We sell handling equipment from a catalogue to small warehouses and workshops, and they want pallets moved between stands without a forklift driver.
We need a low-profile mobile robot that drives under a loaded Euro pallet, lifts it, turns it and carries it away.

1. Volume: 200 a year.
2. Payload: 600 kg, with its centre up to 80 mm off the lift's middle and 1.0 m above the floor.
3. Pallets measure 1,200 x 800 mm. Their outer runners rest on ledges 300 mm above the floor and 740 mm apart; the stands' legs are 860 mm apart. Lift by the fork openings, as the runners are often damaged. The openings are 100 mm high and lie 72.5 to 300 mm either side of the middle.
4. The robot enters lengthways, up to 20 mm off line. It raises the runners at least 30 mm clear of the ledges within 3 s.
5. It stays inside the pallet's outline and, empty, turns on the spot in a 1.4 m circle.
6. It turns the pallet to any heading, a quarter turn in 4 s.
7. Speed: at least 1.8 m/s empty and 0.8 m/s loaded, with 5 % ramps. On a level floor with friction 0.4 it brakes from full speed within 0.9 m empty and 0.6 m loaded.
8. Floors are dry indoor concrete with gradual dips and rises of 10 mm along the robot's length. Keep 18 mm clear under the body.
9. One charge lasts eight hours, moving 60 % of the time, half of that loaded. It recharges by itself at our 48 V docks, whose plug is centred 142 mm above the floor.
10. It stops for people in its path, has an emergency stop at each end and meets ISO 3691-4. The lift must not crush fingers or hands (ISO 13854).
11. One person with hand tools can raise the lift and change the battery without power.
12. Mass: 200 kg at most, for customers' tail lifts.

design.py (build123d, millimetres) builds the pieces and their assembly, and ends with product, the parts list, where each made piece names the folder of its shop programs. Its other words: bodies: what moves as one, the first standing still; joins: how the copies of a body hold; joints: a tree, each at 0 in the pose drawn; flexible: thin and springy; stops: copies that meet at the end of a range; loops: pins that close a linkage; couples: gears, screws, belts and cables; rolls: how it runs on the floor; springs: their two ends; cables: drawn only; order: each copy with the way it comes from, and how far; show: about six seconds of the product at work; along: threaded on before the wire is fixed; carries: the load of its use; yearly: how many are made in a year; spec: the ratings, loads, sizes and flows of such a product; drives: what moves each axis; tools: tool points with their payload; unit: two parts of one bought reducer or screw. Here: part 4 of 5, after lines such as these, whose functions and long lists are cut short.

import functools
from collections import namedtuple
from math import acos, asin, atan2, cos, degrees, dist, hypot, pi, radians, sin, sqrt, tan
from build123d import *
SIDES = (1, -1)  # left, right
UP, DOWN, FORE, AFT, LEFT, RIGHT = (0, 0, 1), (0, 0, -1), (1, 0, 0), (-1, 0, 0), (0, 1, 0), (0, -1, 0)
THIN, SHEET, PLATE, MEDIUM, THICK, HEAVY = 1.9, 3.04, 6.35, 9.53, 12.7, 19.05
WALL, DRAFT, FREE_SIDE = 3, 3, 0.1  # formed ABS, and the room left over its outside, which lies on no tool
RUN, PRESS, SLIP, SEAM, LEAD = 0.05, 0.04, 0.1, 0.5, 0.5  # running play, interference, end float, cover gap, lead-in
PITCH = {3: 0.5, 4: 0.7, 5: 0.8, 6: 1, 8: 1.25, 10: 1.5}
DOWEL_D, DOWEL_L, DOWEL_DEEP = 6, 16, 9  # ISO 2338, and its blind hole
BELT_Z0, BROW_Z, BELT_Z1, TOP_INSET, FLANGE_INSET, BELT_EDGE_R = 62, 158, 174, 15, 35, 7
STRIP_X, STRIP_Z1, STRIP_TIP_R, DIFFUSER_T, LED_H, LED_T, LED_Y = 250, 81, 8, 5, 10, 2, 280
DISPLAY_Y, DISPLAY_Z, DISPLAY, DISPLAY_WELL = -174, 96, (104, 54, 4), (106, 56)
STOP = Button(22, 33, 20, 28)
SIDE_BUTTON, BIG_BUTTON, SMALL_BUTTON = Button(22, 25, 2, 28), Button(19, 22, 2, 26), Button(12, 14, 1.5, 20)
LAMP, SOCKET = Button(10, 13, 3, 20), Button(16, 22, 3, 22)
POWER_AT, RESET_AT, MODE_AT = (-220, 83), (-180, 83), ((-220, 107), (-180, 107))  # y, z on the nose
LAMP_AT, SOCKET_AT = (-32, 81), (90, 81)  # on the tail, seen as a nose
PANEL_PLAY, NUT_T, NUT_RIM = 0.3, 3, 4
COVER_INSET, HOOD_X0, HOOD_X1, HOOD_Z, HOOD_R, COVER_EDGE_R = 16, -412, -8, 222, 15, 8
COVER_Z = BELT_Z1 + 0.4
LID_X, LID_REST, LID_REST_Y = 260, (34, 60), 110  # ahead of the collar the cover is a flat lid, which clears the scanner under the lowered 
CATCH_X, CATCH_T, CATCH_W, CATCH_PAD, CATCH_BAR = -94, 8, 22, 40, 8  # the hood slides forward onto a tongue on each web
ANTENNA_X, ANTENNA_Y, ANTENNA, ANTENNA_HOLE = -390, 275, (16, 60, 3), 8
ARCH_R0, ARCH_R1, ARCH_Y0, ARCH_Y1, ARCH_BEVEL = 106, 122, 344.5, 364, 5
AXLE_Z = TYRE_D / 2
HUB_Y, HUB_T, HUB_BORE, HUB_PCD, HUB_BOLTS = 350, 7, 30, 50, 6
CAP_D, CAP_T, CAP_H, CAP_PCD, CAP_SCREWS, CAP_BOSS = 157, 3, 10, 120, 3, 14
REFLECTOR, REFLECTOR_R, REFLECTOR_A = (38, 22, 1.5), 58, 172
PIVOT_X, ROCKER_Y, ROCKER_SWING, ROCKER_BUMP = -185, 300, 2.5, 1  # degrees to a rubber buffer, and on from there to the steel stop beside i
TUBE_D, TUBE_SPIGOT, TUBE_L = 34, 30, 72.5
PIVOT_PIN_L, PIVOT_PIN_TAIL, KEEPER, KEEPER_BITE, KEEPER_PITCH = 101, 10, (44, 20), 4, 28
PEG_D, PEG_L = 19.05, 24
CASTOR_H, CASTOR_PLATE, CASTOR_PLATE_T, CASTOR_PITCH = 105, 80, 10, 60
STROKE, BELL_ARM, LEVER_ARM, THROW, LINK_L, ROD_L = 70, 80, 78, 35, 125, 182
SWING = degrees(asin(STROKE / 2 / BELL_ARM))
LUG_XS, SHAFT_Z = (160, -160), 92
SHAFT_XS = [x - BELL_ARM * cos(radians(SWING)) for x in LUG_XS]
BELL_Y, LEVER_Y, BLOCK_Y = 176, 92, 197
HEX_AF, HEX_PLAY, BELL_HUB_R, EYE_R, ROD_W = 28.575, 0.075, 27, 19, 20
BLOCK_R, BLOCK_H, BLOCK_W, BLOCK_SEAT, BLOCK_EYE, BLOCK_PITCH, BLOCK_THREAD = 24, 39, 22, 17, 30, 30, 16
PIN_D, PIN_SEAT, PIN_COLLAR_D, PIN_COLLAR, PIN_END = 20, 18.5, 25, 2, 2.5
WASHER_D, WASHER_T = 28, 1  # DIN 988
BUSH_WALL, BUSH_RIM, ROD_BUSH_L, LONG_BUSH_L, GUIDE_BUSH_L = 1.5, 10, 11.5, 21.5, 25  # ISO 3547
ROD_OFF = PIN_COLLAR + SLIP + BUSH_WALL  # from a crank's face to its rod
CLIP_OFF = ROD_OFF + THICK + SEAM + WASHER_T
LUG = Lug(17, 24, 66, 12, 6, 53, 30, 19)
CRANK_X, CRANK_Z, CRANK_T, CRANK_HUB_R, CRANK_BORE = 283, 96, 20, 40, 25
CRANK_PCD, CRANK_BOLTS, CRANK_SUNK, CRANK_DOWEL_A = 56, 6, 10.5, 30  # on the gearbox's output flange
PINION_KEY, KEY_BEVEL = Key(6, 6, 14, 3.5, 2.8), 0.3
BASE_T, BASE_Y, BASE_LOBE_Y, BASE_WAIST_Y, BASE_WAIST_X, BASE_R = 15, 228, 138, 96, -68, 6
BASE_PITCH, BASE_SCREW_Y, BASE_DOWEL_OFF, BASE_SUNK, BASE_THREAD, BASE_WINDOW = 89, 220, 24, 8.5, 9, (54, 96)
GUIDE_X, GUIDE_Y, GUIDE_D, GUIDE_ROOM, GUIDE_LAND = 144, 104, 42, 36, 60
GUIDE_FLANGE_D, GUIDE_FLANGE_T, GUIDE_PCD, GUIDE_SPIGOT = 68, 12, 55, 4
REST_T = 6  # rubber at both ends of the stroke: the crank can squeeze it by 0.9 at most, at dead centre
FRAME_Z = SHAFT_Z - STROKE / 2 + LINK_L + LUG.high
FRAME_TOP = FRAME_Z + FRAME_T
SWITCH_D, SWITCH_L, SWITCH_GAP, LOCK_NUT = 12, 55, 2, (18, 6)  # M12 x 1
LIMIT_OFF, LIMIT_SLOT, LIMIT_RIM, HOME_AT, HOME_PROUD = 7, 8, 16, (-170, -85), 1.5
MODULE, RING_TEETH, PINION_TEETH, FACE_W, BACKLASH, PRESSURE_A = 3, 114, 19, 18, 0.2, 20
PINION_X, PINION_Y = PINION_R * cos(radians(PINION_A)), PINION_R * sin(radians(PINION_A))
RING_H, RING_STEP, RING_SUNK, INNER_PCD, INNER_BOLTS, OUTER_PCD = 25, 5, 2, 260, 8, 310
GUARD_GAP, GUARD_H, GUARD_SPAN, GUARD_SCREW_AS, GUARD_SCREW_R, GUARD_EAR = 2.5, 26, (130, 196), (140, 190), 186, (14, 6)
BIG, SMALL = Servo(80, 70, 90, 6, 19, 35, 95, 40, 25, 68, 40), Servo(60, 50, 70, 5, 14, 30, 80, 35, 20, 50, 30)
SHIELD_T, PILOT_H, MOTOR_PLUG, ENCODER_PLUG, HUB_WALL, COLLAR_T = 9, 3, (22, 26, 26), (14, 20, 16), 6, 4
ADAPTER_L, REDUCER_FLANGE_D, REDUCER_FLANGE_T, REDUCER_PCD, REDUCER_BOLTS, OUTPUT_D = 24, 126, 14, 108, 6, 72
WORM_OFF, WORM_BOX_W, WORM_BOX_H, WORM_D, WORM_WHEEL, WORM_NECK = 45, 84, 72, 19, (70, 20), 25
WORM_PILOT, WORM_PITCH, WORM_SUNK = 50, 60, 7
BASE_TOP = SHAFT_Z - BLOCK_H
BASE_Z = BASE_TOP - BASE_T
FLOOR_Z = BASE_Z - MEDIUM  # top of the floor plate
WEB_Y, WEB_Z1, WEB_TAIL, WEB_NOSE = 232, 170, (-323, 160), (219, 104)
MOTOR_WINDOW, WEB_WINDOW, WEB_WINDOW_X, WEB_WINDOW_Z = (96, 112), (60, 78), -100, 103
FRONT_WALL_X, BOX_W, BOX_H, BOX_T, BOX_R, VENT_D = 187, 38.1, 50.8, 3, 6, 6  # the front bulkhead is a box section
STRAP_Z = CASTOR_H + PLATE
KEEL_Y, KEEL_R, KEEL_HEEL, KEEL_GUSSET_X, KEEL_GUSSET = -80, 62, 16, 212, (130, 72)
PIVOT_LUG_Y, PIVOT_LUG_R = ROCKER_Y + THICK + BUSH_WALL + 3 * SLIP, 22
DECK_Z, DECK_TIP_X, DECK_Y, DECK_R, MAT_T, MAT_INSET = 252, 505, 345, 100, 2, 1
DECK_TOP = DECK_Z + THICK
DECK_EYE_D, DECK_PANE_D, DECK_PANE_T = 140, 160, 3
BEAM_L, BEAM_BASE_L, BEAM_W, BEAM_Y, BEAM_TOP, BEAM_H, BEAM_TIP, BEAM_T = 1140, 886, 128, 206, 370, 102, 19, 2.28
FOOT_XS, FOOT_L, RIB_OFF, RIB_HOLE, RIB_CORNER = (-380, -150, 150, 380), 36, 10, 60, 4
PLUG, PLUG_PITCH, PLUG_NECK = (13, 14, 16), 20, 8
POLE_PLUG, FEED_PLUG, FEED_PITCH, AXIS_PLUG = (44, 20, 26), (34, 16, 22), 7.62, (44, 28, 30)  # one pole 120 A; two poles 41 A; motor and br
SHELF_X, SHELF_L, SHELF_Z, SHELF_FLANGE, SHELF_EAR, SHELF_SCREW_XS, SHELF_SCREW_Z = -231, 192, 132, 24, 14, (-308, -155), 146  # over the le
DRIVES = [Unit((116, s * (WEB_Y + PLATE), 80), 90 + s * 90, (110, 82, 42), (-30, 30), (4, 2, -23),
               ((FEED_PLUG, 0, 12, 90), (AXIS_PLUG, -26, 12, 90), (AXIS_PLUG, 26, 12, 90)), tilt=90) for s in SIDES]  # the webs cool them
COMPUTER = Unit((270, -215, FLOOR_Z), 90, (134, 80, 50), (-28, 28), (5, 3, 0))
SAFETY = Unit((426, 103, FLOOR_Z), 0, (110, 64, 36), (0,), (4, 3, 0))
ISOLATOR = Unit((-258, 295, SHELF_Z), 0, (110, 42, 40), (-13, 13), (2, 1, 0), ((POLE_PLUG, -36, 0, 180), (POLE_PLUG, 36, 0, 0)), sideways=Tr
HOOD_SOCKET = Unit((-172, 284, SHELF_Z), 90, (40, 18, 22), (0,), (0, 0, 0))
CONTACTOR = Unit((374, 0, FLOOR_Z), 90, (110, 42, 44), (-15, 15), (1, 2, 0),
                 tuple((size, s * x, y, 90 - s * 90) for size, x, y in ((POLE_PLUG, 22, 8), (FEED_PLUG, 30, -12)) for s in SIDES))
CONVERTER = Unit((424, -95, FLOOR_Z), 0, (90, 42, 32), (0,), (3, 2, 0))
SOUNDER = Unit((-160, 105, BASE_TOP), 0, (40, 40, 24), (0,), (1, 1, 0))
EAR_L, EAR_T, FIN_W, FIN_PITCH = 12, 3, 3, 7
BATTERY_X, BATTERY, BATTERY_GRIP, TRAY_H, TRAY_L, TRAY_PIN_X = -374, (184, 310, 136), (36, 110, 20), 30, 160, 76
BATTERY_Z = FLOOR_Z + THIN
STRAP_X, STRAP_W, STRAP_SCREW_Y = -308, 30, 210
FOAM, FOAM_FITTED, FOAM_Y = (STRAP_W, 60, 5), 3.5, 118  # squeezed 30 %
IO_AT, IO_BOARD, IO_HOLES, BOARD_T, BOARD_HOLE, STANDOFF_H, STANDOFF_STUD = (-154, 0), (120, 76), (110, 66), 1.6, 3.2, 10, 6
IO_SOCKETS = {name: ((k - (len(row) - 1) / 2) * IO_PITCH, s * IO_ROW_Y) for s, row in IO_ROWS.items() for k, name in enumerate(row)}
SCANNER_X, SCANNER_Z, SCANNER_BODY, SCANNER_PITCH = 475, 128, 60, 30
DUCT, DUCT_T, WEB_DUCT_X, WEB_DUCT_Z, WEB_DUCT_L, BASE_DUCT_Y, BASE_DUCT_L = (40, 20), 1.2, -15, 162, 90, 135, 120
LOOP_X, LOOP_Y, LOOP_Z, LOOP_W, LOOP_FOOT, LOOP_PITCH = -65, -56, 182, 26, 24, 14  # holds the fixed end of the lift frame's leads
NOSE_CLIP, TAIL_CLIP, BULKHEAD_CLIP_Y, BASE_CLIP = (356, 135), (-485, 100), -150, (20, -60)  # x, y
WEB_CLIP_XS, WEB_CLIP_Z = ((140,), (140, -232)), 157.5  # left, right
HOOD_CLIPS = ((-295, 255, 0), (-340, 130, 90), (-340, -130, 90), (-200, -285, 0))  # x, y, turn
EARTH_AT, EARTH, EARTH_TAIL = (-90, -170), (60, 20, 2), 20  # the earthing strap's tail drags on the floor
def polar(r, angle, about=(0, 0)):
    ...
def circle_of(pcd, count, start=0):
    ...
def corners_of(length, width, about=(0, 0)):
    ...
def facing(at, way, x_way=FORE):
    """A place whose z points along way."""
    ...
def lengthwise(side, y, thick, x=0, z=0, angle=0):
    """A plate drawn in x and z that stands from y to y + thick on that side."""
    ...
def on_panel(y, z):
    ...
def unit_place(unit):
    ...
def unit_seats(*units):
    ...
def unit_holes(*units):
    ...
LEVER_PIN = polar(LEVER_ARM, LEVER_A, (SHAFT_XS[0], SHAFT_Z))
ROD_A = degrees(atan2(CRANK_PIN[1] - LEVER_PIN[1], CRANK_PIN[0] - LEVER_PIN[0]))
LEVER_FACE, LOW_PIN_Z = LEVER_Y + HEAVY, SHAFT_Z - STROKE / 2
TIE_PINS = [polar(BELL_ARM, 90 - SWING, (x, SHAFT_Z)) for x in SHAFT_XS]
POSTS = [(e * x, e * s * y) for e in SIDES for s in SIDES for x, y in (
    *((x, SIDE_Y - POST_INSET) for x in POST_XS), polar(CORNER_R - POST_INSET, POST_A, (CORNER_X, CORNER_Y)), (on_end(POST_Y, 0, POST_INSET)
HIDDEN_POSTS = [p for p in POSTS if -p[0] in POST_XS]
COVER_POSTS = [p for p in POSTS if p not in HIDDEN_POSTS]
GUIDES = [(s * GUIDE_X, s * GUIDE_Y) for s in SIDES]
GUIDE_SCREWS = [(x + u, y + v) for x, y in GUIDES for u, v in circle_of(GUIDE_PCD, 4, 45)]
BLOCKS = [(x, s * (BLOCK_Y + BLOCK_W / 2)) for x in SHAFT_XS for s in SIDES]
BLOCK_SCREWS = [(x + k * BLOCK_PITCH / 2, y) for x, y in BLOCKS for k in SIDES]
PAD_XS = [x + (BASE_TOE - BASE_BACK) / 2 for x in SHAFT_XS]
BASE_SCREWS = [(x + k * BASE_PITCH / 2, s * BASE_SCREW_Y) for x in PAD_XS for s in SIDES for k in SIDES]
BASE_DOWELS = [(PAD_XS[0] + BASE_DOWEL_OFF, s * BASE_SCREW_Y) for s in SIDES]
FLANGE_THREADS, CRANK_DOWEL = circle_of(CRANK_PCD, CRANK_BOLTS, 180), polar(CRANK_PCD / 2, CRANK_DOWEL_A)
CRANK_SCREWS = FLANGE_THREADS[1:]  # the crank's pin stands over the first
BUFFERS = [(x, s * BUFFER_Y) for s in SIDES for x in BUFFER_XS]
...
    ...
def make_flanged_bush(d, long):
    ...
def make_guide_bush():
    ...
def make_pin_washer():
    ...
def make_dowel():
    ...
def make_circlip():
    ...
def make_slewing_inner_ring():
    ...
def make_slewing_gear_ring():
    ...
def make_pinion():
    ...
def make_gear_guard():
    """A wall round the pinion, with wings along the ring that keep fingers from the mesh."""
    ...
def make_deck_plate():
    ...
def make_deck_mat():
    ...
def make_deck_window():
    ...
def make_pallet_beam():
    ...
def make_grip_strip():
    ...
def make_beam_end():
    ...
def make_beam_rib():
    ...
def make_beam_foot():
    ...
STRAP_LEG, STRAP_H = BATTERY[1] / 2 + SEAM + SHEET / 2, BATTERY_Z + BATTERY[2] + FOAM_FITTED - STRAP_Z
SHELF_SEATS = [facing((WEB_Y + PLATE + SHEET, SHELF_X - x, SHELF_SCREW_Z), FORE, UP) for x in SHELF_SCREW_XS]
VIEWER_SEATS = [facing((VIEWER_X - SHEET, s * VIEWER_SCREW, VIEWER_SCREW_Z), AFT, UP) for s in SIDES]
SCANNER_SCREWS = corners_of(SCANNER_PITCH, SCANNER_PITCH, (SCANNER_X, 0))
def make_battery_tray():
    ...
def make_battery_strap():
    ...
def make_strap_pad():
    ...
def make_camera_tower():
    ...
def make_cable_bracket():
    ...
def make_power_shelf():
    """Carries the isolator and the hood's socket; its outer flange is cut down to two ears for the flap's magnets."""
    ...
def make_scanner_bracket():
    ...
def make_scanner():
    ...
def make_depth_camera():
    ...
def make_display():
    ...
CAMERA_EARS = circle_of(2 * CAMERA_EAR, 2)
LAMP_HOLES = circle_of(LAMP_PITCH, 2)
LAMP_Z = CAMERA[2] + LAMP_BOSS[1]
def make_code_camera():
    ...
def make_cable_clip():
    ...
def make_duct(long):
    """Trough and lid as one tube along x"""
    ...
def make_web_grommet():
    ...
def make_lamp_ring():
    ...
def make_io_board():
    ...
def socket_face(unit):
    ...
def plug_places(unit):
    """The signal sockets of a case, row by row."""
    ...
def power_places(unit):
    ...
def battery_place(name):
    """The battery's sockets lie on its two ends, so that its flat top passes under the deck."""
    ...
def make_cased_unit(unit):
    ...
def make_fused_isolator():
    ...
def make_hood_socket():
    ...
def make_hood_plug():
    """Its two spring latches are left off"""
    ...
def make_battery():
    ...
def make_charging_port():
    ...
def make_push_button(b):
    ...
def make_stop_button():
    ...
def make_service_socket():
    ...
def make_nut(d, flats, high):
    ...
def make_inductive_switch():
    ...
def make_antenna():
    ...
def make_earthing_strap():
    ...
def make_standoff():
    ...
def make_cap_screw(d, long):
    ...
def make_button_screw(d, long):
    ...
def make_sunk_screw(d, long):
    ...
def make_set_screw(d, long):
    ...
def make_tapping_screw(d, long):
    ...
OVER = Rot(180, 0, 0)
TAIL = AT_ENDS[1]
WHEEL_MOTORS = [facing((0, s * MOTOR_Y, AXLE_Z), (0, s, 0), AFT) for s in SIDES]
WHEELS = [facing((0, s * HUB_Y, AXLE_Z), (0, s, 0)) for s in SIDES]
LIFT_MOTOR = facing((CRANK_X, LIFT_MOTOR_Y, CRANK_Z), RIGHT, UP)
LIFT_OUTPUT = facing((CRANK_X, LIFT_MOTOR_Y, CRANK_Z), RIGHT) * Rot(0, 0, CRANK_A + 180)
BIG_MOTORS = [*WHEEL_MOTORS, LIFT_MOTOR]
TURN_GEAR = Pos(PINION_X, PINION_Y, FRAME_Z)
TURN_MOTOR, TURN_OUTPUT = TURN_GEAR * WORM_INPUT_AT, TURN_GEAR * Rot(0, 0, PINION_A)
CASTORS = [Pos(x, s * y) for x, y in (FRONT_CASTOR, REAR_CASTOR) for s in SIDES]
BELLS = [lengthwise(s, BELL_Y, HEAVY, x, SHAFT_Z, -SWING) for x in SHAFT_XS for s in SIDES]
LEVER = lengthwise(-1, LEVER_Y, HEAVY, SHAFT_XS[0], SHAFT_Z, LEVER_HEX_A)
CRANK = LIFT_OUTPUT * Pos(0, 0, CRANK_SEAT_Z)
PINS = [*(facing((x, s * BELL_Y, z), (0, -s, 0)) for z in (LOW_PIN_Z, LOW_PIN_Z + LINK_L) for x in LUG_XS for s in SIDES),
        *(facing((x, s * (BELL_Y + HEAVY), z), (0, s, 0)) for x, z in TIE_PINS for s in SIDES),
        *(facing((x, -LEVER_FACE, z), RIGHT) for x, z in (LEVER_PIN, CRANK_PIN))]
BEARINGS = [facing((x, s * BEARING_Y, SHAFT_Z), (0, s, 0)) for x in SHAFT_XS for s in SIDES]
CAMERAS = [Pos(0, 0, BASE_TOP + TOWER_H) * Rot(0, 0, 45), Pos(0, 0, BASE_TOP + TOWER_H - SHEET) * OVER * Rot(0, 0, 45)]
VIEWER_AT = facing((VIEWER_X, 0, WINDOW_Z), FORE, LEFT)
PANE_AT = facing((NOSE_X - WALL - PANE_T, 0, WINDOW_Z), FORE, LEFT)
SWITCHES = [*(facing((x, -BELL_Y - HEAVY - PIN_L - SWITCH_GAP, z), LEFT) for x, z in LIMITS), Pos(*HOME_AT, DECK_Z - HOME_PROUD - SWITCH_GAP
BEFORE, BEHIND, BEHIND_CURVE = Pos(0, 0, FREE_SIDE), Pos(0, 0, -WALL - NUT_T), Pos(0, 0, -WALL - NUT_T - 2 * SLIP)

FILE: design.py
CABLE_CLIPS = [  # what each is stuck to, and its place, with x along the cable
    ("Turn servo housing-1", facing((PINION_X - WORM_OFF + SMALL.flange / 2, LOOP_Y, FRAME_Z - WORM_BOX_H / 2), FORE, LEFT)),
    *((f"Cable bracket-{k}", place * facing((0, 0, LOOP_Z - BASE_TOP), AFT, LEFT)) for k, place in enumerate(CABLE_BRACKETS, 1)),
    *((f"Web-{k}", facing((x, s * (WEB_Y + PLATE), WEB_CLIP_Z), (0, s, 0), (-s, 0, 0))) for k, s in enumerate(SIDES, 1) for x in WEB_CLIP_XS[k - 1]),
    ("Front bulkhead-1", Pos(FRONT_WALL_X + BOX_W / 2, BULKHEAD_CLIP_Y, FLOOR_Z + BOX_H)),
    *(("Floor plate-1", facing((TAIL_CLIP[0], s * TAIL_CLIP[1], FLOOR_Z), UP, LEFT)) for s in SIDES),
    ("Lift base-1", Pos(*BASE_CLIP, BASE_TOP)),
    *(("Rear hood-1", Pos(x, y, HOOD_Z - WALL) * Rot(0, 0, turn) * OVER) for x, y, turn in HOOD_CLIPS)]
UNITS = [*DRIVES, COMPUTER, SAFETY, ISOLATOR, HOOD_SOCKET, CONTACTOR, CONVERTER]
SHELF = Pos(SHELF_X, 0) * Rot(0, 0, 90)


def either_way_up(z, thick):
    """A plate on the left, and the same one turned over on the right."""
    return [Pos(0, 0, z), Pos(0, 0, z + thick) * OVER]


def at_height(points, z):
    return [Pos(p[0], p[1], z) for p in points]


def each(piece, places, then=Location()):
    return [place * then * piece for place in places]


if __name__ == "__main__":
    assembly = Compound(children=[
        Pos(0, 0, FLOOR_Z - SHEET) * make_floor_plate(),  # Floor plate-1
        facing((FRONT_WALL_X + BOX_W / 2, 0, FLOOR_Z + BOX_H / 2), RIGHT) * make_front_bulkhead(),  # Front bulkhead-1
        REAR_WALL * make_rear_bulkhead(),  # Rear bulkhead-1
        *each(make_web(), WEBS),  # Web
        KEEL * make_keel(),  # Keel-1
        facing((KEEL_GUSSET_X, KEEL_Y + THICK, FLOOR_Z + BOX_H), FORE, LEFT) * make_keel_gusset(),  # Keel gusset-1
        *each(make_pivot_lug(), PIVOT_LUGS),  # Pivot lug
        *each(make_pivot_cap(), [Pos(0, s * (PIVOT_LUG_Y - PIVOT_SPAN / 2), FLOOR_Z) for s in SIDES]),  # Pivot cap
        *each(make_buffer_rib(), BUFFER_RIBS),  # Buffer rib
        *each(make_castor_rail(), RAILS),  # Castor rail
        *each(make_castor_shelf(), either_way_up(CASTOR_H, MEDIUM)),  # Castor shelf
        *each(make_strap_lug(), either_way_up(CASTOR_H, PLATE)),  # Strap lug
        *each(make_tail_rib(), TAIL_RIBS),  # Tail rib
        TAIL * make_port_bracket(),  # Port bracket-1
        *each(make_bearing_pad(), [Pos(x, 0) * way for x in PAD_XS for way in either_way_up(FLOOR_Z, MEDIUM)]),  # Bearing pad
        *each(make_skirt(), AT_ENDS),  # Skirt
        *each(make_stop_bracket(), AT_ENDS, STOP_BACK),  # Stop bracket
        *each(make_panel_stay(), AT_ENDS, STAY),  # Panel stay
        *each(make_shell_post(), at_height(POSTS, POST_Z)),  # Shell post
        Pos(BATTERY_X, 0, FLOOR_Z) * make_battery_tray(),  # Battery tray-1

        *each(make_belt_shell(), AT_ENDS),  # Belt shell
        PANE_AT * make_end_window(),  # End window-1
        TAIL * DISPLAY_SEAT * BEFORE * Pos(0, 0, DISPLAY[2]) * make_display_window(),  # Display window-1
        Pos(0, 0, FLOOR_Z) * make_floor_window(),  # Floor window-1
        Location() * make_front_cover(),  # Front cover-1
        Pos(0, 0, COVER_Z) * make_front_lid(),  # Front lid-1
        *each(make_lid_rest(), [Pos(LID_X, s * LID_REST_Y, COVER_Z - WALL) for s in SIDES]),  # Lid rest
        Location() * make_rear_hood(),  # Rear hood-1
        Location() * make_isolator_flap(),  # Isolator flap-1
        *each(make_magnet(), MAGNET_SEATS),  # Flap magnet
        *each(make_hood_catch(), [Pos(CATCH_X, 0, HOOD_Z - WALL) * end for end in AT_ENDS], Pos(0, WEB_Y + PLATE / 2)),  # Hood catch
        Location() * make_nose_panel(),  # Nose panel-1
        TAIL * make_tail_panel(),  # Tail panel-1
        *each(make_wheel_arch(), [facing((0, s * ARCH_Y0, AXLE_Z), (0, s, 0), (-s, 0, 0)) for s in SIDES]),  # Wheel arch
        *each(make_diffuser(), [end * way for end in AT_ENDS for way in either_way_up(BELT_Z0 + DIFFUSER_H / 2, 0)]),  # Light diffuser
        *each(make_led_strip(), [end * way for end in AT_ENDS for way in either_way_up(BELT_Z0 + DIFFUSER_H - LED_H / 2, 0)]),  # LED strip
        *each(make_contact_edge(), AT_ENDS),  # Contact edge
        *each(make_button_screw(4, 12), [end * seat for end in AT_ENDS for seat in EDGE_END_SEATS], Pos(0, 0, -THIN - FREE_SIDE - WALL) * OVER),  # Panel screw
        *each(make_button_screw(4, 8), [end * seat for end in AT_ENDS for seat in EDGE_SIDE_SEATS], Pos(0, 0, -THIN) * OVER),  # Edge screw
        *each(make_tapping_screw(3.5, 13), at_height(ARCH_SCREWS, FLOOR_Z - SHEET), OVER),  # Arch screw
        *each(make_button_screw(5, 16), at_height(COVER_POSTS, COVER_Z + WALL)),  # Cover screw
        *each(make_button_screw(5, 12), at_height(HIDDEN_POSTS, BELT_Z1)),  # Shell screw

        *each(make_rocker_plate(), [lengthwise(s, ROCKER_Y, THICK, 0, AXLE_Z) for s in SIDES]),  # Rocker plate
        *each(make_rocker_tube(), [facing((PIVOT_X, s * (ROCKER_Y + THICK - TUBE_L), AXLE_Z), (0, s, 0)) for s in SIDES]),  # Rocker tube
        *each(make_castor_arm(), either_way_up(CASTOR_H, THICK)),  # Castor arm
        *each(make_spring_peg(), at_height(SPRINGS, POST_Z) + at_height(SPRINGS, CASTOR_H + THICK - PEG_L)),  # Spring peg
        *each(make_rocker_spring(), at_height(SPRINGS, FLOOR_Z)),  # Rocker spring
        *each(make_flanged_bush(PIN_D, LONG_BUSH_L), [facing((PIVOT_X, s * (ROCKER_Y + THICK - back), AXLE_Z), (0, s * way, 0)) for s in SIDES for back, way in ((0, 1), (TUBE_L, -1))]),  # Rocker bush
        *each(make_pivot_pin(), [facing((PIVOT_X, s * (PIVOT_LUG_Y + PLATE + PIVOT_PIN_TAIL), AXLE_Z), (0, -s, 0), DOWN) for s in SIDES]),  # Pivot pin
        *each(make_pin_keeper(), [lengthwise(s, PIVOT_LUG_Y + PLATE, SHEET, PIVOT_X, KEEPER_Z) for s in SIDES]),  # Pin keeper
        *each(make_cap_screw(5, 10), [facing((x, s * (PIVOT_LUG_Y + PLATE + SHEET), z), (0, s, 0)) for s in SIDES for x, z in KEEPER_SCREWS]),  # Keeper screw
        *each(make_buffer(), at_height(BUFFERS, FLOOR_Z)),  # Rocker buffer
        *each(make_button_screw(8, 10), at_height(BUFFERS, FLOOR_Z - SHEET), OVER),  # Buffer screw
        *each(make_castor_plate(), CASTORS),  # Castor plate
        *each(make_castor_fork(), CASTORS),  # Castor fork
        *each(make_castor_wheels(), CASTORS),  # Castor wheels
        *each(make_cap_screw(8, 20), [c * p for c in CASTORS[:2] for p in at_height(corners_of(CASTOR_PITCH, CASTOR_PITCH), CASTOR_H + MEDIUM)]),  # Front castor screw
        *each(make_cap_screw(8, 22), [c * p for c in CASTORS[2:] for p in at_height(corners_of(CASTOR_PITCH, CASTOR_PITCH), CASTOR_H + THICK)]),  # Rear castor screw

        *each(make_servo_housing(BIG), WHEEL_MOTORS),  # Servo housing
        *each(make_servo_stator(BIG), WHEEL_MOTORS),  # Servo stator
        *each(make_servo_rotor(BIG), WHEEL_MOTORS),  # Servo rotor
        *each(make_servo_brake(BIG), WHEEL_MOTORS),  # Servo brake
        *each(make_servo_encoder(BIG), WHEEL_MOTORS),  # Servo encoder
        *each(make_cap_screw(6, 20), [m * p for m in BIG_MOTORS for p in at_height(circle_of(BIG.pcd, 4, 45), -SHIELD_T)], OVER),  # Servo screw
        *each(make_reducer_housing(), WHEEL_MOTORS),  # Wheel reducer housing
        *each(make_gear_input(BIG, *SUN), WHEEL_MOTORS),  # Wheel reducer sun
        *each(make_reducer_output(), WHEEL_MOTORS),  # Wheel reducer carrier
        *each(make_cap_screw(8, 25), [w * p for w in WHEELS for p in at_height(circle_of(REDUCER_PCD, REDUCER_BOLTS), ROCKER_Y + THICK - HUB_Y)]),  # Reducer screw
        *each(make_wheel_hub(), WHEELS),  # Wheel hub
        *each(make_tyre(), WHEELS),  # Tyre
        *each(make_button_screw(8, 20), [w * p for w in WHEELS for p in at_height(circle_of(HUB_PCD, HUB_BOLTS), HUB_T)]),  # Wheel screw
        *each(make_wheel_cap(), WHEELS, Pos(0, 0, HUB_T)),  # Wheel cap
        *each(make_reflector(), WHEELS, Rot(0, 0, REFLECTOR_A) * Pos(REFLECTOR_R, 0, HUB_T + CAP_H)),  # Reflector
        *each(make_sunk_screw(4, 16), [w * p for w in WHEELS for p in at_height(CAP_HOLES, HUB_T + CAP_H)]),  # Cap screw

        LIFT_MOTOR * make_servo_housing(BIG),  # Lift servo housing-1
        LIFT_MOTOR * make_servo_stator(BIG),  # Lift servo stator-1
        LIFT_MOTOR * make_lift_servo_rotor(),  # Lift servo rotor-1
        LIFT_MOTOR * make_lift_servo_brake(),  # Lift servo brake-1
        LIFT_MOTOR * make_lift_servo_encoder(),  # Lift servo encoder-1
        LIFT_MOTOR * make_lift_gear_housing(),  # Lift gearbox housing-1
        LIFT_MOTOR * make_gear_input(BIG, *SUN),  # Lift gearbox sun-1
        LIFT_OUTPUT * make_lift_gear_output(),  # Lift gearbox carrier-1
        *each(make_cap_screw(10, 30), [facing((x, KEEL_Y, z), RIGHT) for x, z in LIFT_SCREWS]),  # Lift gearbox screw
        CRANK * make_crank(),  # Crank-1
        *each(make_cap_screw(10, 25), [CRANK * p for p in at_height(CRANK_SCREWS, CRANK_T - CRANK_SUNK)]),  # Crank screw
        Pos(0, 0, BASE_Z) * make_lift_base(),  # Lift base-1
        *each(make_cap_screw(8, 25), at_height(BASE_SCREWS, BASE_TOP)),  # Base screw
        *each(make_dowel(), [*at_height(LUG_DOWELS, FRAME_Z), *at_height(BLOCKS, BASE_TOP), *at_height(BASE_DOWELS, BASE_Z), CRANK * Pos(CRANK_DOWEL)], Pos(0, 0, -DOWEL_L / 2)),  # Dowel
        *each(make_cross_shaft(), [facing((x, 0, SHAFT_Z), RIGHT) for x in SHAFT_XS], Rot(0, 0, -SWING)),  # Cross shaft
        *each(make_bell_crank(), BELLS),  # Bell crank
        LEVER * make_drive_lever(),  # Drive lever-1
        *each(make_set_screw(6, 12), [hub * facing((0, -HEX_AF / 2, HEAVY / 2), RIGHT) for hub in (*BELLS, LEVER)], Pos(0, 0, 12)),  # Hub set screw
        facing((SHAFT_XS[0], SPACERS["short"][0], SHAFT_Z), LEFT) * make_spacer(*SPACERS["short"]),  # Short spacer-1
        facing((SHAFT_XS[0], SPACERS["long"][0], SHAFT_Z), LEFT) * make_spacer(*SPACERS["long"]),  # Long spacer-1
        facing((SHAFT_XS[1], SPACERS["rear"][0], SHAFT_Z), LEFT) * make_spacer(*SPACERS["rear"]),  # Rear spacer-1
        *each(make_bearing_block(), [facing((x, s * (BLOCK_Y + BLOCK_W), SHAFT_Z), (0, -s, 0), (s, 0, 0)) for x in SHAFT_XS for s in SIDES]),  # Bearing block
        *each(make_bearing_outer_ring(), BEARINGS),  # Shaft bearing outer ring
        *each(make_bearing_inner_ring(), BEARINGS),  # Shaft bearing inner ring
        *each(make_cap_screw(8, 20), at_height(BLOCK_SCREWS, BASE_Z + BASE_SUNK), OVER),  # Block screw
        *each(make_lift_link(), [lengthwise(s, BELL_Y - ROD_OFF - THICK, THICK, x, LOW_PIN_Z, 90) for x in LUG_XS for s in SIDES]),  # Lift link
        *each(make_tie_rod(), [lengthwise(s, BELL_Y + HEAVY + ROD_OFF, THICK, *TIE_PINS[1]) for s in SIDES]),  # Tie rod
        lengthwise(-1, LEVER_FACE + ROD_OFF, THICK, *LEVER_PIN, ROD_A) * make_connecting_rod(),  # Connecting rod-1
        *each(make_link_pin(), PINS),  # Link pin
        *each(make_flanged_bush(PIN_D, ROD_BUSH_L), PINS, Pos(0, 0, ROD_OFF) * OVER),  # Link bush
        *each(make_pin_washer(), PINS, Pos(0, 0, CLIP_OFF - WASHER_T)),  # Pin washer
        *each(make_circlip(), [*(pin * Pos(0, 0, CLIP_OFF) for pin in PINS), TURN_OUTPUT * Pos(0, 0, PINION_Z + FACE_W)], Pos(0, 0, RUN)),  # Circlip
        *each(make_guide_housing(), at_height(GUIDES, BASE_TOP)),  # Guide housing
        *each(make_guide_bush(), [g * Pos(0, 0, -down) for g in at_height(GUIDES, BASE_TOP + GUIDE_H) for down in (GUIDE_LAND - 1, GUIDE_BUSH_L + 1)]),  # Guide bush
        *each(make_guide_column(), at_height(GUIDES, FRAME_Z)),  # Guide column
        *each(make_rest_pad(), at_height(GUIDES, FRAME_Z - REST_T)),  # Rest pad
        *each(make_stop_pad(), at_height(GUIDES, FRAME_Z - COLUMN_L)),  # Stop pad
        *each(make_cap_screw(5, 25), at_height(GUIDE_SCREWS, BASE_TOP + GUIDE_FLANGE_T)),  # Guide screw
        Pos(0, 0, FRAME_Z) * make_lift_frame(),  # Lift frame-1
        *each(make_frame_lug(), [lengthwise(s, BELL_Y, LUG.wide, x, LOW_PIN_Z + LINK_L, 180) for x in LUG_XS for s in SIDES]),  # Frame lug
        *each(make_cap_screw(6, 25), at_height(LUG_SCREWS, FRAME_TOP)),  # Lug screw
        *each(make_button_screw(8, 25), at_height(GUIDES, FRAME_TOP)),  # Column screw
        *each(make_inductive_switch(), SWITCHES),  # Position switch
        *each(make_nut(SWITCH_D, *LOCK_NUT), [*(facing((x, y, z), way) for y, way in ((-WEB_Y, LEFT), (-WEB_Y - PLATE, RIGHT)) for x, z in LIMITS), Pos(*HOME_AT, FRAME_TOP)]),  # Switch nut

        TURN_GEAR * make_turn_gear_housing(),  # Turn gearbox housing-1
        TURN_MOTOR * make_gear_input(SMALL, *WORM),  # Turn gearbox worm-1
        TURN_OUTPUT * make_turn_gear_output(),  # Turn gearbox output-1
        *each(make_cap_screw(6, 20), at_height(WORM_SCREWS, FRAME_TOP - WORM_SUNK)),  # Turn gearbox screw
        TURN_MOTOR * make_servo_housing(SMALL),  # Turn servo housing-1
        TURN_MOTOR * make_servo_stator(SMALL),  # Turn servo stator-1
        TURN_MOTOR * make_servo_rotor(SMALL),  # Turn servo rotor-1
        TURN_MOTOR * make_servo_brake(SMALL),  # Turn servo brake-1
        TURN_MOTOR * make_servo_encoder(SMALL),  # Turn servo encoder-1
        *each(make_cap_screw(5, 20), [TURN_MOTOR * p for p in at_height(circle_of(SMALL.pcd, 4, 45), -SHIELD_T)], OVER),  # Turn servo screw
        TURN_OUTPUT * PINION_KEY_AT * make_key(PINION_KEY),  # Pinion key-1
        TURN_OUTPUT * Pos(0, 0, PINION_Z) * make_pinion(),  # Pinion-1
        Pos(0, 0, FRAME_TOP) * make_slewing_inner_ring(),  # Slewing inner ring-1
        Pos(0, 0, FRAME_TOP) * make_slewing_gear_ring(),  # Slewing gear ring-1
        *each(make_cap_screw(8, 30), at_height(RING_SCREWS, FRAME_TOP + RING_H - 8 - 1)),  # Ring screw
        Pos(0, 0, FRAME_TOP) * make_gear_guard(),  # Gear guard-1
        *each(make_cap_screw(4, 16), at_height(GUARD_SCREWS, FRAME_TOP + GUARD_EAR[1])),  # Guard screw

        Pos(0, 0, DECK_Z) * make_deck_plate(),  # Deck plate-1
        Pos(0, 0, DECK_TOP) * make_deck_mat(),  # Deck mat-1
        Pos(0, 0, DECK_TOP - DECK_PANE_T) * make_deck_window(),  # Deck window-1

        *each(make_sunk_screw(8, 25), at_height(DECK_SCREWS, DECK_TOP)),  # Deck screw
        Pos(*HOME_AT, DECK_Z - HOME_PROUD + 12) * make_set_screw(10, 12),  # Home target-1
        *each(make_pallet_beam(), [Pos(0, s * BEAM_Y, BEAM_TOP) for s in SIDES], Rot(0, 0, 90)),  # Pallet beam
        *each(make_grip_strip(), [Pos(0, s * BEAM_Y, BEAM_TOP) for s in SIDES]),  # Grip strip
        *each(make_beam_end(), [Pos(0, s * BEAM_Y, BEAM_TOP) * end for s in SIDES for end in AT_ENDS], Pos(BEAM_L / 2, 0)),  # Beam end
        *each(make_beam_rib(), [facing((x + RIB_OFF, y, BEAM_TOP - BEAM_T), FORE, LEFT) for x, y in FEET]),  # Beam rib
        *each(make_beam_foot(), at_height(FEET, DECK_TOP)),  # Beam foot
        *each(make_sunk_screw(8, 22), at_height(FEET, DECK_Z), OVER),  # Beam screw

        Pos(BATTERY_X, 0, BATTERY_Z) * make_battery(),  # Battery-1
        Pos(STRAP_X, 0, STRAP_Z) * Rot(0, 0, 90) * make_battery_strap(),  # Battery strap-1
        *each(make_strap_pad(), [Pos(STRAP_X, s * FOAM_Y, STRAP_Z + STRAP_H) for s in SIDES]),  # Strap pad
        *each(make_cap_screw(6, 10), [Pos(STRAP_X, s * STRAP_SCREW_Y, STRAP_Z + SHEET) for s in SIDES]),  # Strap screw
        *each(make_cased_unit(DRIVES[0]), [unit_place(u) for u in DRIVES]),  # Servo drive
        unit_place(COMPUTER) * make_cased_unit(COMPUTER),  # Navigation computer-1
        unit_place(SAFETY) * make_cased_unit(SAFETY),  # Safety controller-1
        unit_place(SOUNDER) * make_cased_unit(SOUNDER),  # Sounder-1
        SHELF * make_power_shelf(),  # Power shelf-1
        *each(make_cap_screw(5, 10), [SHELF * seat for seat in SHELF_SEATS]),  # Shelf screw
        unit_place(ISOLATOR) * make_fused_isolator(),  # Fused isolator-1
        unit_place(HOOD_SOCKET) * make_hood_socket(),  # Hood socket-1
        unit_place(HOOD_SOCKET) * socket_face(HOOD_SOCKET) * make_hood_plug(),  # Hood plug-1
        unit_place(CONTACTOR) * make_cased_unit(CONTACTOR),  # Contactor-1
        unit_place(CONVERTER) * make_cased_unit(CONVERTER),  # Converter-1
        *each(make_cap_screw(3, 6), [*(seat * Pos(0, 0, EAR_T) for seat in unit_seats(*UNITS)), *at_height(BRACKET_SCREWS, FLOOR_Z + SHEET)]),  # Mounting screw
        *each(make_cap_screw(3, 10), at_height(FITTING_SCREWS, BASE_TOP + SHEET) + at_height(unit_holes(SOUNDER), BASE_TOP + EAR_T)),  # Fitting screw
        *each(make_cable_clip(), [place for _, place in CABLE_CLIPS]),  # Cable clip
        *each(make_duct(WEB_DUCT_L), [Pos(WEB_DUCT_X, s * (WEB_Y + PLATE + DUCT[0] / 2), WEB_DUCT_Z) for s in SIDES]),  # Web duct
        *each(make_duct(BASE_DUCT_L), [Pos(BASE_WAIST_X - DUCT[0] / 2, s * BASE_DUCT_Y, BASE_TOP + DUCT[1] / 2) for s in SIDES], Rot(0, 0, 90)),  # Base duct
        *each(make_cable_bracket(), CABLE_BRACKETS),  # Cable bracket
        *each(make_web_grommet(), [facing((WEB_WINDOW_X, s * (WEB_Y + PLATE / 2), WEB_WINDOW_Z), RIGHT) for s in SIDES]),  # Web grommet
        IO_PLACE * make_io_board(),  # IO board-1
        *each(make_standoff(), at_height(IO_SCREWS, BASE_TOP)),  # Standoff
        Pos(0, 0, BASE_TOP) * make_camera_tower(),  # Camera tower-1
        *each(make_code_camera(), CAMERAS),  # Code camera
        *each(make_lamp_ring(), CAMERAS, Pos(0, 0, LAMP_Z)),  # Lamp ring
        *each(make_cap_screw(3, 6), [c * p for c in CAMERAS for p in at_height(CAMERA_EARS, EAR_T)]),  # Camera screw
        *each(make_cap_screw(3, 6), [*(c * p for c in CAMERAS for p in at_height(LAMP_HOLES, LAMP_Z + BOARD_T)), *at_height(IO_SCREWS, BASE_TOP + STANDOFF_H + BOARD_T)]),  # Board screw
        Location() * make_scanner_bracket(),  # Scanner bracket-1
        Pos(SCANNER_X, 0, SCANNER_Z) * make_scanner(),  # Laser scanner-1
        VIEWER_AT * make_depth_camera(),  # Depth camera-1
        TAIL * DISPLAY_SEAT * BEFORE * make_display(),  # Display-1
        *each(make_cap_screw(4, 10), [*VIEWER_SEATS, *(p * OVER for p in at_height(SCANNER_SCREWS, SCANNER_Z - SHEET))]),  # Sensor screw
        *each(make_stop_button(), AT_ENDS, STOP_SEAT * BEFORE),  # Stop button
        *each(make_push_button(SIDE_BUTTON), SIDE_SEATS),  # Side button
        *each(make_nut(STOP.d, STOP.d + NUT_RIM, NUT_T), [*(end * STOP_BACK * Pos(0, 0, WALL) for end in AT_ENDS), *SIDE_SEATS], BEHIND),  # Panel nut M22
        on_panel(*POWER_AT) * BEFORE * make_push_button(BIG_BUTTON),  # Power button-1
        on_panel(*RESET_AT) * BEFORE * make_push_button(BIG_BUTTON),  # Reset button-1
        *each(make_nut(BIG_BUTTON.d, BIG_BUTTON.d + NUT_RIM, NUT_T), [on_panel(*POWER_AT), on_panel(*RESET_AT)], BEHIND_CURVE),  # Panel nut M19
        *each(make_push_button(SMALL_BUTTON), [on_panel(*at) for at in MODE_AT], BEFORE),  # Mode button
        *each(make_nut(SMALL_BUTTON.d, SMALL_BUTTON.d + NUT_RIM, NUT_T), [on_panel(*at) for at in MODE_AT], BEHIND_CURVE),  # Panel nut M12
        TAIL * on_panel(*LAMP_AT) * BEFORE * make_push_button(LAMP),  # Charge lamp-1
        TAIL * on_panel(*LAMP_AT) * BEHIND_CURVE * make_nut(LAMP.d, LAMP.d + NUT_RIM, NUT_T),  # Panel nut M10-1
        TAIL * on_panel(*SOCKET_AT) * BEFORE * make_service_socket(),  # Service socket-1
        TAIL * on_panel(*SOCKET_AT) * BEHIND_CURVE * make_nut(SOCKET.d, SOCKET.d + NUT_RIM, NUT_T),  # Panel nut M16-1
        TAIL * PORT_SEAT * make_charging_port(),  # Charging port-1
        *each(make_cap_screw(5, 10), [TAIL * seat for seat in PORT_SCREWS], Pos(0, 0, -SHEET) * OVER),  # Port screw
        *each(make_antenna(), [Pos(ANTENNA_X, s * ANTENNA_Y, HOOD_Z) for s in SIDES]),  # Antenna
        Pos(*EARTH_AT, FLOOR_Z - SHEET) * make_earthing_strap(),  # Earthing strap-1
        Pos(*EARTH_AT, FLOOR_Z - SHEET - EARTH[2]) * OVER * make_button_screw(3, 5),  # Earthing screw-1
    ])


# ---------------------------------------------------------------- product

def run(name, first, last):
    return [f"{name}-{k}" for k in range(first, last + 1)]


def share(name, k, count):
    """The k-th set of count copies."""
    return run(name, (k - 1) * count + 1, k * count)


def made(material, finish, *names):
    return {name: {"folder": name.lower().replace(" ", "_"), "material": material, "finish": finish} for name in names}


def bought(what, finish, material, grams, threads=()):
    return {"bought": what, "finish": finish, "material": material, "grams": grams, **({"threads": list(threads)} if threads else {})}


def thread(d, places, z0, z1, male=False, pitch=None):
    places = [p if isinstance(p, Location) else Pos(p) for p in places]
    return [{"male": male, "d": d, "pitch": pitch or PITCH[d], "from": tuple((p * Pos(0, 0, z0)).position), "to": tuple((p * Pos(0, 0, z1)).position)} for p in places]


def barrel(d, long):
    return thread(d, [(0, 0)], 0, -long, male=True, pitch=1)


def way_of(place, sign=1):
    return tuple(place.z_axis.direction * sign)


def put(copies, way=UP, travel=250):
    return {"put": [copies] if isinstance(copies, str) else copies, "from": way, "travel": travel}


def steer(copies, *moves):
    return {"put": [copies] if isinstance(copies, str) else copies, "path": moves}


def group(name, first, *steps):
    return {"group": name, "steps": [{"put": [first] if isinstance(first, str) else first}, *steps]}


def panel_part(copy, nut, seat):
    return [put(copy, way_of(seat), 60), put(nut, way_of(seat, -1), 40)]


def hinge(name, on, at, axis, moves=None, **more):
    return {"name": name, "type": "hinge", "on": on, "moves": moves or name, "at": tuple(at), "axis": axis, **more}


def servo(k, name="Servo"):
    return [f"{name} {part}-{k}" for part in ("housing", "stator", "brake", "encoder", "rotor")]


SERVO_750 = "servo motor 80 mm, 48 V 750 W, 2.39 N m, 3000 rpm, with 24 V spring brake 3.2 N m and 17-bit safety encoder"
SERVO_LIFT = f"{SERVO_750}, latching brake release lever and hexagon socket in the rear shaft end"
SERVO_400 = "servo motor 60 mm, 48 V 400 W, 1.27 N m, 3000 rpm, with 24 V spring brake 1.5 N m and 17-bit encoder"
HUB_GEAR = "planetary wheel hub reducer 90 mm, 15:1, 100 N m, sealed, output bearings 4 kN radial"
LIFT_BOX = "planetary gearbox 120 mm, 200:1, 350 N m, sealed, output flange 6 x M10 on bearings for 800 N m of tilt"
TURN_BOX = "right-angle worm gearbox 45 mm, 25:1, 40 N m, sealed, keyed shaft 20"
SLEWING = "four-point slewing ring bearing 236 x 348, sealed, 114 outer teeth module 3"
SPHERICAL = "spherical plain bearing GE 20 UK, 20 x 35 x 16, PTFE-lined, 31 kN"
CASTOR = "twin-wheel AGV swivel castor 75 mm, polyurethane, ball bearings, plate 80 x 80 tapped M8, 300 kg"
HOOD_LINK = "D-sub connector pair 7W2 with spring latches, two coaxial and five signal contacts, surface housing and cable hood"
BLACK_COAT, BLACK, ALLOY, ZINC = "#1d2024 paint", "#17191c plastic", "aluminium", "zinc steel"
NAMES = ("left", "right")
BOTH = list(zip((1, 2), SIDES, NAMES))
CORNERS = [f"{end} {side}" for end in ("front", "rear") for side in NAMES]
SHAFT_OF = ("front shaft", "front shaft", "rear shaft", "rear shaft")
CHASSIS_RIBS = run("Buffer rib", 1, 2) + run("Tail rib", 1, 2)
CHASSIS_POSTS = run("Shell post", 1, len(POSTS)) + run("Spring peg", 1, 2) + run("Stop bracket", 1, 2) + run("Panel stay", 1, 2)
DOWEL_HOSTS = [*sorted(2 * run("Frame lug", 1, 4)), *run("Bearing block", 1, 4), *run("Bearing pad", 1, 2), "Crank-1"]
PIN_HOSTS = run("Bell crank", 1, 4) + run("Frame lug", 1, 4) + run("Bell crank", 1, 4) + ["Drive lever-1", "Crank-1"]
BUSH_HOSTS = 2 * run("Lift link", 1, 4) + 2 * run("Tie rod", 1, 2) + 2 * ["Connecting rod-1"]
# Screws that clamp metal, the set screws and the home target go in with medium thread locker; those through plastics go in dry.
SCREWS = {
    "ISO7380 M3x5": ["Earthing screw"], "ISO7380 M4x8": ["Edge screw"], "ISO7380 M4x12": ["Panel screw"], "ISO7380 M5x12": ["Shell screw"],
    "ISO7380 M5x16": ["Cover screw"], "ISO7380 M8x10": ["Buffer screw"], "ISO7380 M8x20": ["Wheel screw"], "ISO7380 M8x25": ["Column screw"],
    "ISO2338 6x16": ["Dowel"], "TAPPING 3.5x13": ["Arch screw"], "ISO10642 M4x16": ["Cap screw"],
    "ISO10642 M8x22": ["Beam screw"], "ISO10642 M8x25": ["Deck screw"], "ISO4026 M6x12": ["Hub set screw"], "ISO4026 M10x12": ["Home target"], "ISO4035 M12x1": ["Switch nut"],
    "ISO4762 M3x6": ["Camera screw", "Board screw", "Mounting screw"], "ISO4762 M3x10": ["Fitting screw"], "ISO4762 M4x10": ["Sensor screw"], "ISO4762 M5x10": ["Keeper screw", "Port screw", "Shelf screw"],
    "ISO4762 M5x20": ["Turn servo screw"], "ISO4762 M5x25": ["Guide screw"], "ISO4762 M4x16": ["Guard screw"], "ISO4762 M6x10": ["Strap screw"], "ISO4762 M6x20": ["Servo screw", "Turn gearbox screw"],
    "ISO4762 M6x25": ["Lug screw"], "ISO4762 M8x22": ["Rear castor screw"], "ISO4762 M8x25": ["Reducer screw", "Base screw"],
    "ISO4762 M8x20": ["Block screw", "Front castor screw"], "ISO4762 M8x30": ["Ring screw"], "ISO4762 M10x25": ["Crank screw"], "ISO4762 M10x30": ["Lift gearbox screw"]}


def castor(k):
    return [f"Castor {part}-{k}" for part in ("plate", "fork", "wheels")]


def dowelled(host, way):
    return [put(f"Dowel-{k}", way, 20) for k, h in enumerate(DOWEL_HOSTS, 1) if h == host]


def pinned(host, dowel_way=UP):
    """A crank or lug with its pins pressed in."""
    return group(f"pinned {host}", host, *(put(f"Link pin-{k + 1}", way_of(PINS[k]), 40) for k, h in enumerate(PIN_HOSTS) if h == host), *dowelled(host, dowel_way))


def bushed(host):
    """A rod with its bushes pressed in."""
    return group(f"bushed {host}", host, *(put(f"Link bush-{k + 1}", way_of(PINS[k], -1), 30) for k, h in enumerate(BUSH_HOSTS) if h == host))


def rod_steps(host, *away):
    """A rod goes sideways onto both of its pins; then each gets its washer and its circlip."""
    pins = [k for k, h in enumerate(BUSH_HOSTS) if h == host]
    return [bushed(host), steer(f"@bushed {host}", way_of(PINS[pins[0]], 20), *away),
            *(steer(f"{name}-{k + 1}", way_of(PINS[k], 8), *away) for k in pins for name in ("Pin washer", "Circlip"))]


def rocker_steps(k, s, side):
    out, back = (0, s, 0), (0, -s, 0)
    return [
        group(f"{side} rocker", f"Rocker plate-{k}", put(f"Rocker tube-{k}", back, 40), put(f"Castor arm-{k}", back, 40), put(f"Spring peg-{k + 2}", UP, 40),
              put(f"Rocker bush-{2 * k - 1}", out, 40), put(f"Rocker bush-{2 * k}", back, 40),
              put([f"Wheel reducer {part}-{k}" for part in ("housing", "sun", "carrier")], back, 80), put(share("Reducer screw", k, REDUCER_BOLTS), out, 80),
              put(castor(k + 2), DOWN, 40), put(share("Rear castor screw", k, 4))),
        put(f"Servo drive-{k}"), put(share("Mounting screw", k, 4), out, 80), put(f"Rocker spring-{k}"),
        put(f"@{side} rocker"), put(f"Pivot pin-{k}", out, 110),  # a clamp holds the rocker down on its spring until the pin is in
        steer(f"Pin keeper-{k}", (0, 0, -5), (0, s * 15, 0), (0, 0, 200)), put(share("Keeper screw", k, 2), out, 40),
        steer(servo(k), (0, -s * 75, 0), (0, 0, 200)), put(share("Servo screw", k, 4), back, 180),
        group(f"{side} wheel", f"Wheel hub-{k}", {"put": [f"Tyre-{k}"], "in_place": "poured"}),  # formed round the hub, in a mould
        put(f"@{side} wheel", out, 80), put(share("Wheel screw", k, HUB_BOLTS), out, 60), put(f"Wheel cap-{k}", out, 60), put(share("Cap screw", k, CAP_SCREWS), out, 60), put(f"Reflector-{k}", out, 30)]


def shaft_steps(k):
    bells = list(zip((2 * k - 1, 2 * k), (LEFT, RIGHT)))
    middle = [pinned("Drive lever-1"), put("@pinned Drive lever-1", RIGHT), put("Short spacer-1", RIGHT), put("Long spacer-1", LEFT, 450)] if k == 1 else [put("Rear spacer-1", LEFT, 450)]
    ends = [step for n, out in bells for step in (
        pinned(f"Bell crank-{n}"), put(f"@pinned Bell crank-{n}", out, 80), put(f"Hub set screw-{n}", tuple(-BELLS[n - 1].y_axis.direction), 30),
        group(f"block {n}", f"Bearing block-{n}", put([f"Shaft bearing {ring} ring-{n}" for ring in ("outer", "inner")], (0, -out[1], 0), 40), *dowelled(f"Bearing block-{n}", DOWN)),
        put(f"@block {n}", out, 60))]
    lever = [put("Hub set screw-5", tuple(-LEVER.y_axis.direction), 30)] * (k == 1)
    return [group(f"shaft {k}", f"Cross shaft-{k}", *middle, *ends, *lever), put(f"@shaft {k}"), put(share("Block screw", k, 4), DOWN, 40)]


def guide_steps(k):
    return [group(f"guide {k}", f"Guide housing-{k}", put(f"Guide bush-{2 * k - 1}"), put(f"Guide bush-{2 * k}"),
                  group(f"column {k}", f"Guide column-{k}", put(f"Stop pad-{k}")), put(f"@column {k}", DOWN), put(f"Rest pad-{k}")),
            put(f"@guide {k}"), put(share("Guide screw", k, 4))]


def beam_steps(k):
    return [group(f"beam {k}", f"Pallet beam-{k}", put(share("Beam rib", k, 4), DOWN), put(share("Beam end", k, 2), DOWN), put(share("Beam foot", k, 4), DOWN), put(f"Grip strip-{k}")),
            put(f"@beam {k}")]


def camera_steps(k):
    way = way_of(CAMERAS[k - 1])
    return [put(f"Code camera-{k}", way), put(share("Camera screw", k, 2), way), put(f"Lamp ring-{k}", way), put(share("Board screw", k, 2), way)]


def clip_steps(*hosts, then=()):
    return [steer(f"Cable clip-{k}", way_of(place, 30), *then) for k, (host, place) in enumerate(CABLE_CLIPS, 1) if host in hosts]


def edge_steps(k, end):
    return [put(f"Contact edge-{k}", tuple(end.x_axis.direction), 300),
            *(steer(copy, way_of(end * seat, -back), (0, 0, 200)) for copy, seat, back in zip(share("Panel screw", k, 4), EDGE_END_SEATS, (35, 75, 75, 35))),
            *(steer(copy, way_of(end * seat, -190), (0, 0, 200)) for copy, seat in zip(share("Edge screw", k, 2), EDGE_SIDE_SEATS))]


# The lift is built and tried on the bench, and goes into the chassis as one.
LIFT = group(
    "lift", "Lift base-1", *guide_steps(1), *guide_steps(2), *shaft_steps(1), *shaft_steps(2),
    group("cameras", "Camera tower-1", *camera_steps(1), *camera_steps(2)), put("@cameras"), put(["Cable bracket-1", "Sounder-1"]), put(run("Fitting screw", 1, 8)),
    put(run("Standoff", 1, 4)), put("IO board-1"), put(run("Board screw", 5, 8)), put(run("Base duct", 1, 2)), *clip_steps("Cable bracket-1", "Lift base-1"),
    group("lift frame", "Lift frame-1",
          group("turn drive", [f"Turn gearbox {part}-1" for part in ("housing", "worm", "output")], put(servo(1, "Turn servo"), RIGHT, 60), put(run("Turn servo screw", 1, 4), RIGHT),
                put("Pinion key-1", tuple(TURN_OUTPUT.x_axis.direction), 30), *clip_steps("Turn servo housing-1")),
          put("@turn drive", DOWN, 80), put(run("Turn gearbox screw", 1, 4)), put("Position switch-3"), put("Switch nut-5"),
          *(step for lug in run("Frame lug", 1, 4) for step in (pinned(lug), put(f"@pinned {lug}", DOWN, 60))), put(run("Lug screw", 1, 8))),
    put("@lift frame"), put(run("Column screw", 1, 2)),
    *(step for link in run("Lift link", 1, 4) for step in rod_steps(link, (0, 0, -220))), *(step for tie in run("Tie rod", 1, 2) for step in rod_steps(tie, (0, 0, 120))))

ORDER = [
    {"put": ["Floor plate-1"]}, put(["Front bulkhead-1", "Rear bulkhead-1"]), put(run("Strap lug", 1, 2)), put(["Web-1", "Web-2", "Keel-1"]), put("Keel gusset-1"),
    *(steer(f"Bearing pad-{k}", (0, -s * 10, 0), (0, 0, 200)) for k, s in enumerate(2 * SIDES, 1)),
    *(step for k, s, side in BOTH for step in (group(f"{side} rail", f"Castor rail-{k}", put(f"Castor shelf-{k}", (0, -s, 0), 40)), put(f"@{side} rail"))),
    put(run("Pivot lug", 1, 2)), put(CHASSIS_RIBS), put(run("Pivot cap", 1, 2)), put("Battery tray-1"), put("Port bracket-1"), put(CHASSIS_POSTS), put(run("Skirt", 1, 2)),
    put(run("Dowel", 13, 14)), put("Floor window-1"),
    group("nose panel", "Nose panel-1", *panel_part("Power button-1", "Panel nut M19-1", on_panel(*POWER_AT)), *panel_part("Reset button-1", "Panel nut M19-2", on_panel(*RESET_AT)),
          *(step for k, at in enumerate(MODE_AT, 1) for step in panel_part(f"Mode button-{k}", f"Panel nut M12-{k}", on_panel(*at)))),
    put("@nose panel"),
    group("tail panel", "Tail panel-1",
          *panel_part("Charge lamp-1", "Panel nut M10-1", TAIL * on_panel(*LAMP_AT)), *panel_part("Service socket-1", "Panel nut M16-1", TAIL * on_panel(*SOCKET_AT))),
    put("@tail panel"), *(put(copy, way_of(TAIL * DISPLAY_SEAT), 60) for copy in ("Display-1", "Display window-1")),
    put("Charging port-1", AFT, 80), put(run("Port screw", 1, 4), FORE, 40),
    *(step for k, end in enumerate(AT_ENDS, 1) for step in edge_steps(k, end) + panel_part(f"Stop button-{k}", f"Panel nut M22-{k}", end * STOP_SEAT)),
    *(steer(f"Web grommet-{k}", (0, -s * 15, 0), (0, 0, 200)) for k, s, _ in BOTH),
    put(run("Rocker buffer", 1, 4)), put(run("Buffer screw", 1, 4), DOWN, 40), put(castor(1), DOWN, 120), put(castor(2), DOWN, 120), put(run("Front castor screw", 1, 8)),
    put("Earthing strap-1", DOWN, 40), put("Earthing screw-1", DOWN, 40),
    *rocker_steps(*BOTH[0]),
    group("lift drive", [f"Lift gearbox {part}-1" for part in ("housing", "sun", "carrier")], put(servo(1, "Lift servo"), LEFT, 60), put(share("Servo screw", 3, 4), LEFT)),
    steer("@lift drive", (0, 36, 0), (0, 0, 220)), put(run("Lift gearbox screw", 1, 4), RIGHT, 60),
    # Pin and dowel are pressed into the crank on the bench. Its screws draw it onto the flange, so nothing is pressed against the gearbox's bearings.
    pinned("Crank-1", LEFT), put("@pinned Crank-1", RIGHT, 60), put(run("Crank screw", 1, len(CRANK_SCREWS)), RIGHT, 60),
    *rocker_steps(*BOTH[1]),
    group("nose sensors", "Scanner bracket-1", put("Depth camera-1", FORE, 30), put(run("Sensor screw", 1, 2), AFT, 30), put("Laser scanner-1"), put(run("Sensor screw", 3, 6), DOWN)),
    put("@nose sensors"),
    LIFT, put("@lift"), put(run("Base screw", 1, 8)), *rod_steps("Connecting rod-1", (0, 0, 30), (80, 0, 0), (0, 0, 200)),
    put("Power shelf-1"), put(run("Shelf screw", 1, 2), LEFT, 40),
    put(run("Switch nut", 1, 2)), put(run("Position switch", 1, 2), RIGHT, 45), put(run("Switch nut", 3, 4), RIGHT, 50),
    put(run("Web duct", 1, 2)), *clip_steps("Web-1", "Web-2", "Front bulkhead-1"), *clip_steps("Floor plate-1", then=[(60, 0, 0), (0, 0, 200)]),
    put(["Navigation computer-1", "Safety controller-1", "Fused isolator-1", "Hood socket-1", "Contactor-1", "Converter-1", *run("Cable bracket", 2, 3)]),
    put(run("Mounting screw", len(unit_holes(*DRIVES)) + 1, len(unit_holes(*UNITS) + BRACKET_SCREWS))), *clip_steps(*run("Cable bracket", 2, 3)),
    put("Battery-1"), group("strap", "Battery strap-1", put(run("Strap pad", 1, 2), DOWN, 80)), put("@strap"), put(run("Strap screw", 1, 2)),
    put(["Slewing inner ring-1", "Slewing gear ring-1"]), put(run("Ring screw", 1, INNER_BOLTS)), put("Pinion-1"), put("Circlip-15"),
    put("Gear guard-1"), put(run("Guard screw", 1, 2)),
    *(step for k, angle in enumerate((45, -45, 225, 135), 1) for step in (group(f"light {k}", f"Light diffuser-{k}", put(f"LED strip-{k}")), put(f"@light {k}", (*polar(1, angle), 0), 60))),
    group("nose shell", "Belt shell-1", put("End window-1", AFT, 60)),
    *(steer(shell, (0, 0, 19), (way * 480, 0, 0)) for way, shell in zip(SIDES, ("@nose shell", "Belt shell-2"))),
    put("Wheel arch-1", LEFT, 60), put("Wheel arch-2", RIGHT, 60), put(run("Arch screw", 1, 4), DOWN, 40),
    put(run("Shell screw", 1, len(HIDDEN_POSTS))), group("front cover", "Front cover-1", put(run("Lid rest", 1, 2), DOWN, 30)), put("@front cover"),
    # Under the lowered deck the lid comes off 55 up and then forward. That opens the controllers, the converter and the lift servo:
    # with its brake released, 86 turns of a 6 mm key raise the deck without power, and the battery then lifts out over the tail.
    put("Front lid-1"), put([f"Cover screw-{k}" for k, (x, _) in enumerate(COVER_POSTS, 1) if x > 0]),
    group("deck", "Deck plate-1", put("Home target-1"), put("Deck window-1"), put("Deck mat-1"), *beam_steps(1), *beam_steps(2), put(run("Beam screw", 1, 8), DOWN, 60)),
    put("@deck"), put(run("Deck screw", 1, 8)),
    # The flap comes off first, without tools: lock the isolator off and pull the hood's plug. Four screws at the tail then free the hood, over fuse and battery.
    group("hood", "Rear hood-1", put(run("Antenna", 1, 2)), put(run("Hood catch", 1, 2), DOWN, 60), *clip_steps("Rear hood-1"),
          *(step for k in (1, 2) for step in panel_part(f"Side button-{k}", f"Panel nut M22-{k + 2}", SIDE_SEATS[k - 1]))),
    steer("@hood", (-15, 0, 0), (0, 0, 24), (-600, 0, 0)),
    steer([f"Cover screw-{k}" for k, (x, _) in enumerate(COVER_POSTS, 1) if x < 0], (0, 0, 30), (-150, 0, 0)),
    steer("Hood plug-1", (0, 0, 8), (0, 14, 0), (0, 0, 32), (0, 100, 0)),
    group("flap", "Isolator flap-1", put(run("Flap magnet", 1, 2), RIGHT, 60)), put("@flap", LEFT, 100)]

# The harness
Terminal = namedtuple("Terminal", "at way body", defaults=["chassis"])
PLUS, MINUS, FEEDS, LOGIC = (8, "red rubber"), (8, "black rubber"), ((5, "red rubber"), (5, "black rubber")), (5, "#1f4fa8 plastic")
POWER, SMALL_POWER, FEEDBACK = (12, "orange plastic"), (10, "orange plastic"), (5, "green plastic")
SAFE, DATA, SIGNAL, COAX = (4, "yellow plastic"), (4, "#6b3fa0 plastic"), (3, "grey plastic"), (2, "black plastic")


def terminal(place, way, body="chassis"):
    return Terminal(tuple(place.position), way, body)


def plug(unit, number):
    return outlet(PLUG, unit_place(unit) * plug_places(unit)[number])


def outlet(size, place, pole=0):
    """Where a lead leaves a plug; a two-pole plug has the poles 1 and -1."""
    if size == PLUG:
        return terminal(place * Pos(0, 0, size[2]), way_of(place))
    return terminal(place * Pos(size[0] - size[1] / 2, pole * FEED_PITCH / 2, (size[2] + PLUG_NECK) / 2), tuple(place.x_axis.direction))


def power_plug(unit, number, pole=0):
    size, place = power_places(unit)[number]
    return outlet(size, unit_place(unit) * place, pole)


def battery_plug(name, pole=0):
    size, place = battery_place(name)
    return outlet(size, Pos(BATTERY_X, 0, BATTERY_Z) * place, pole)


def board_socket(name):
    return terminal(IO_PLACE * Pos(*IO_SOCKETS[name], BOARD_T), UP)
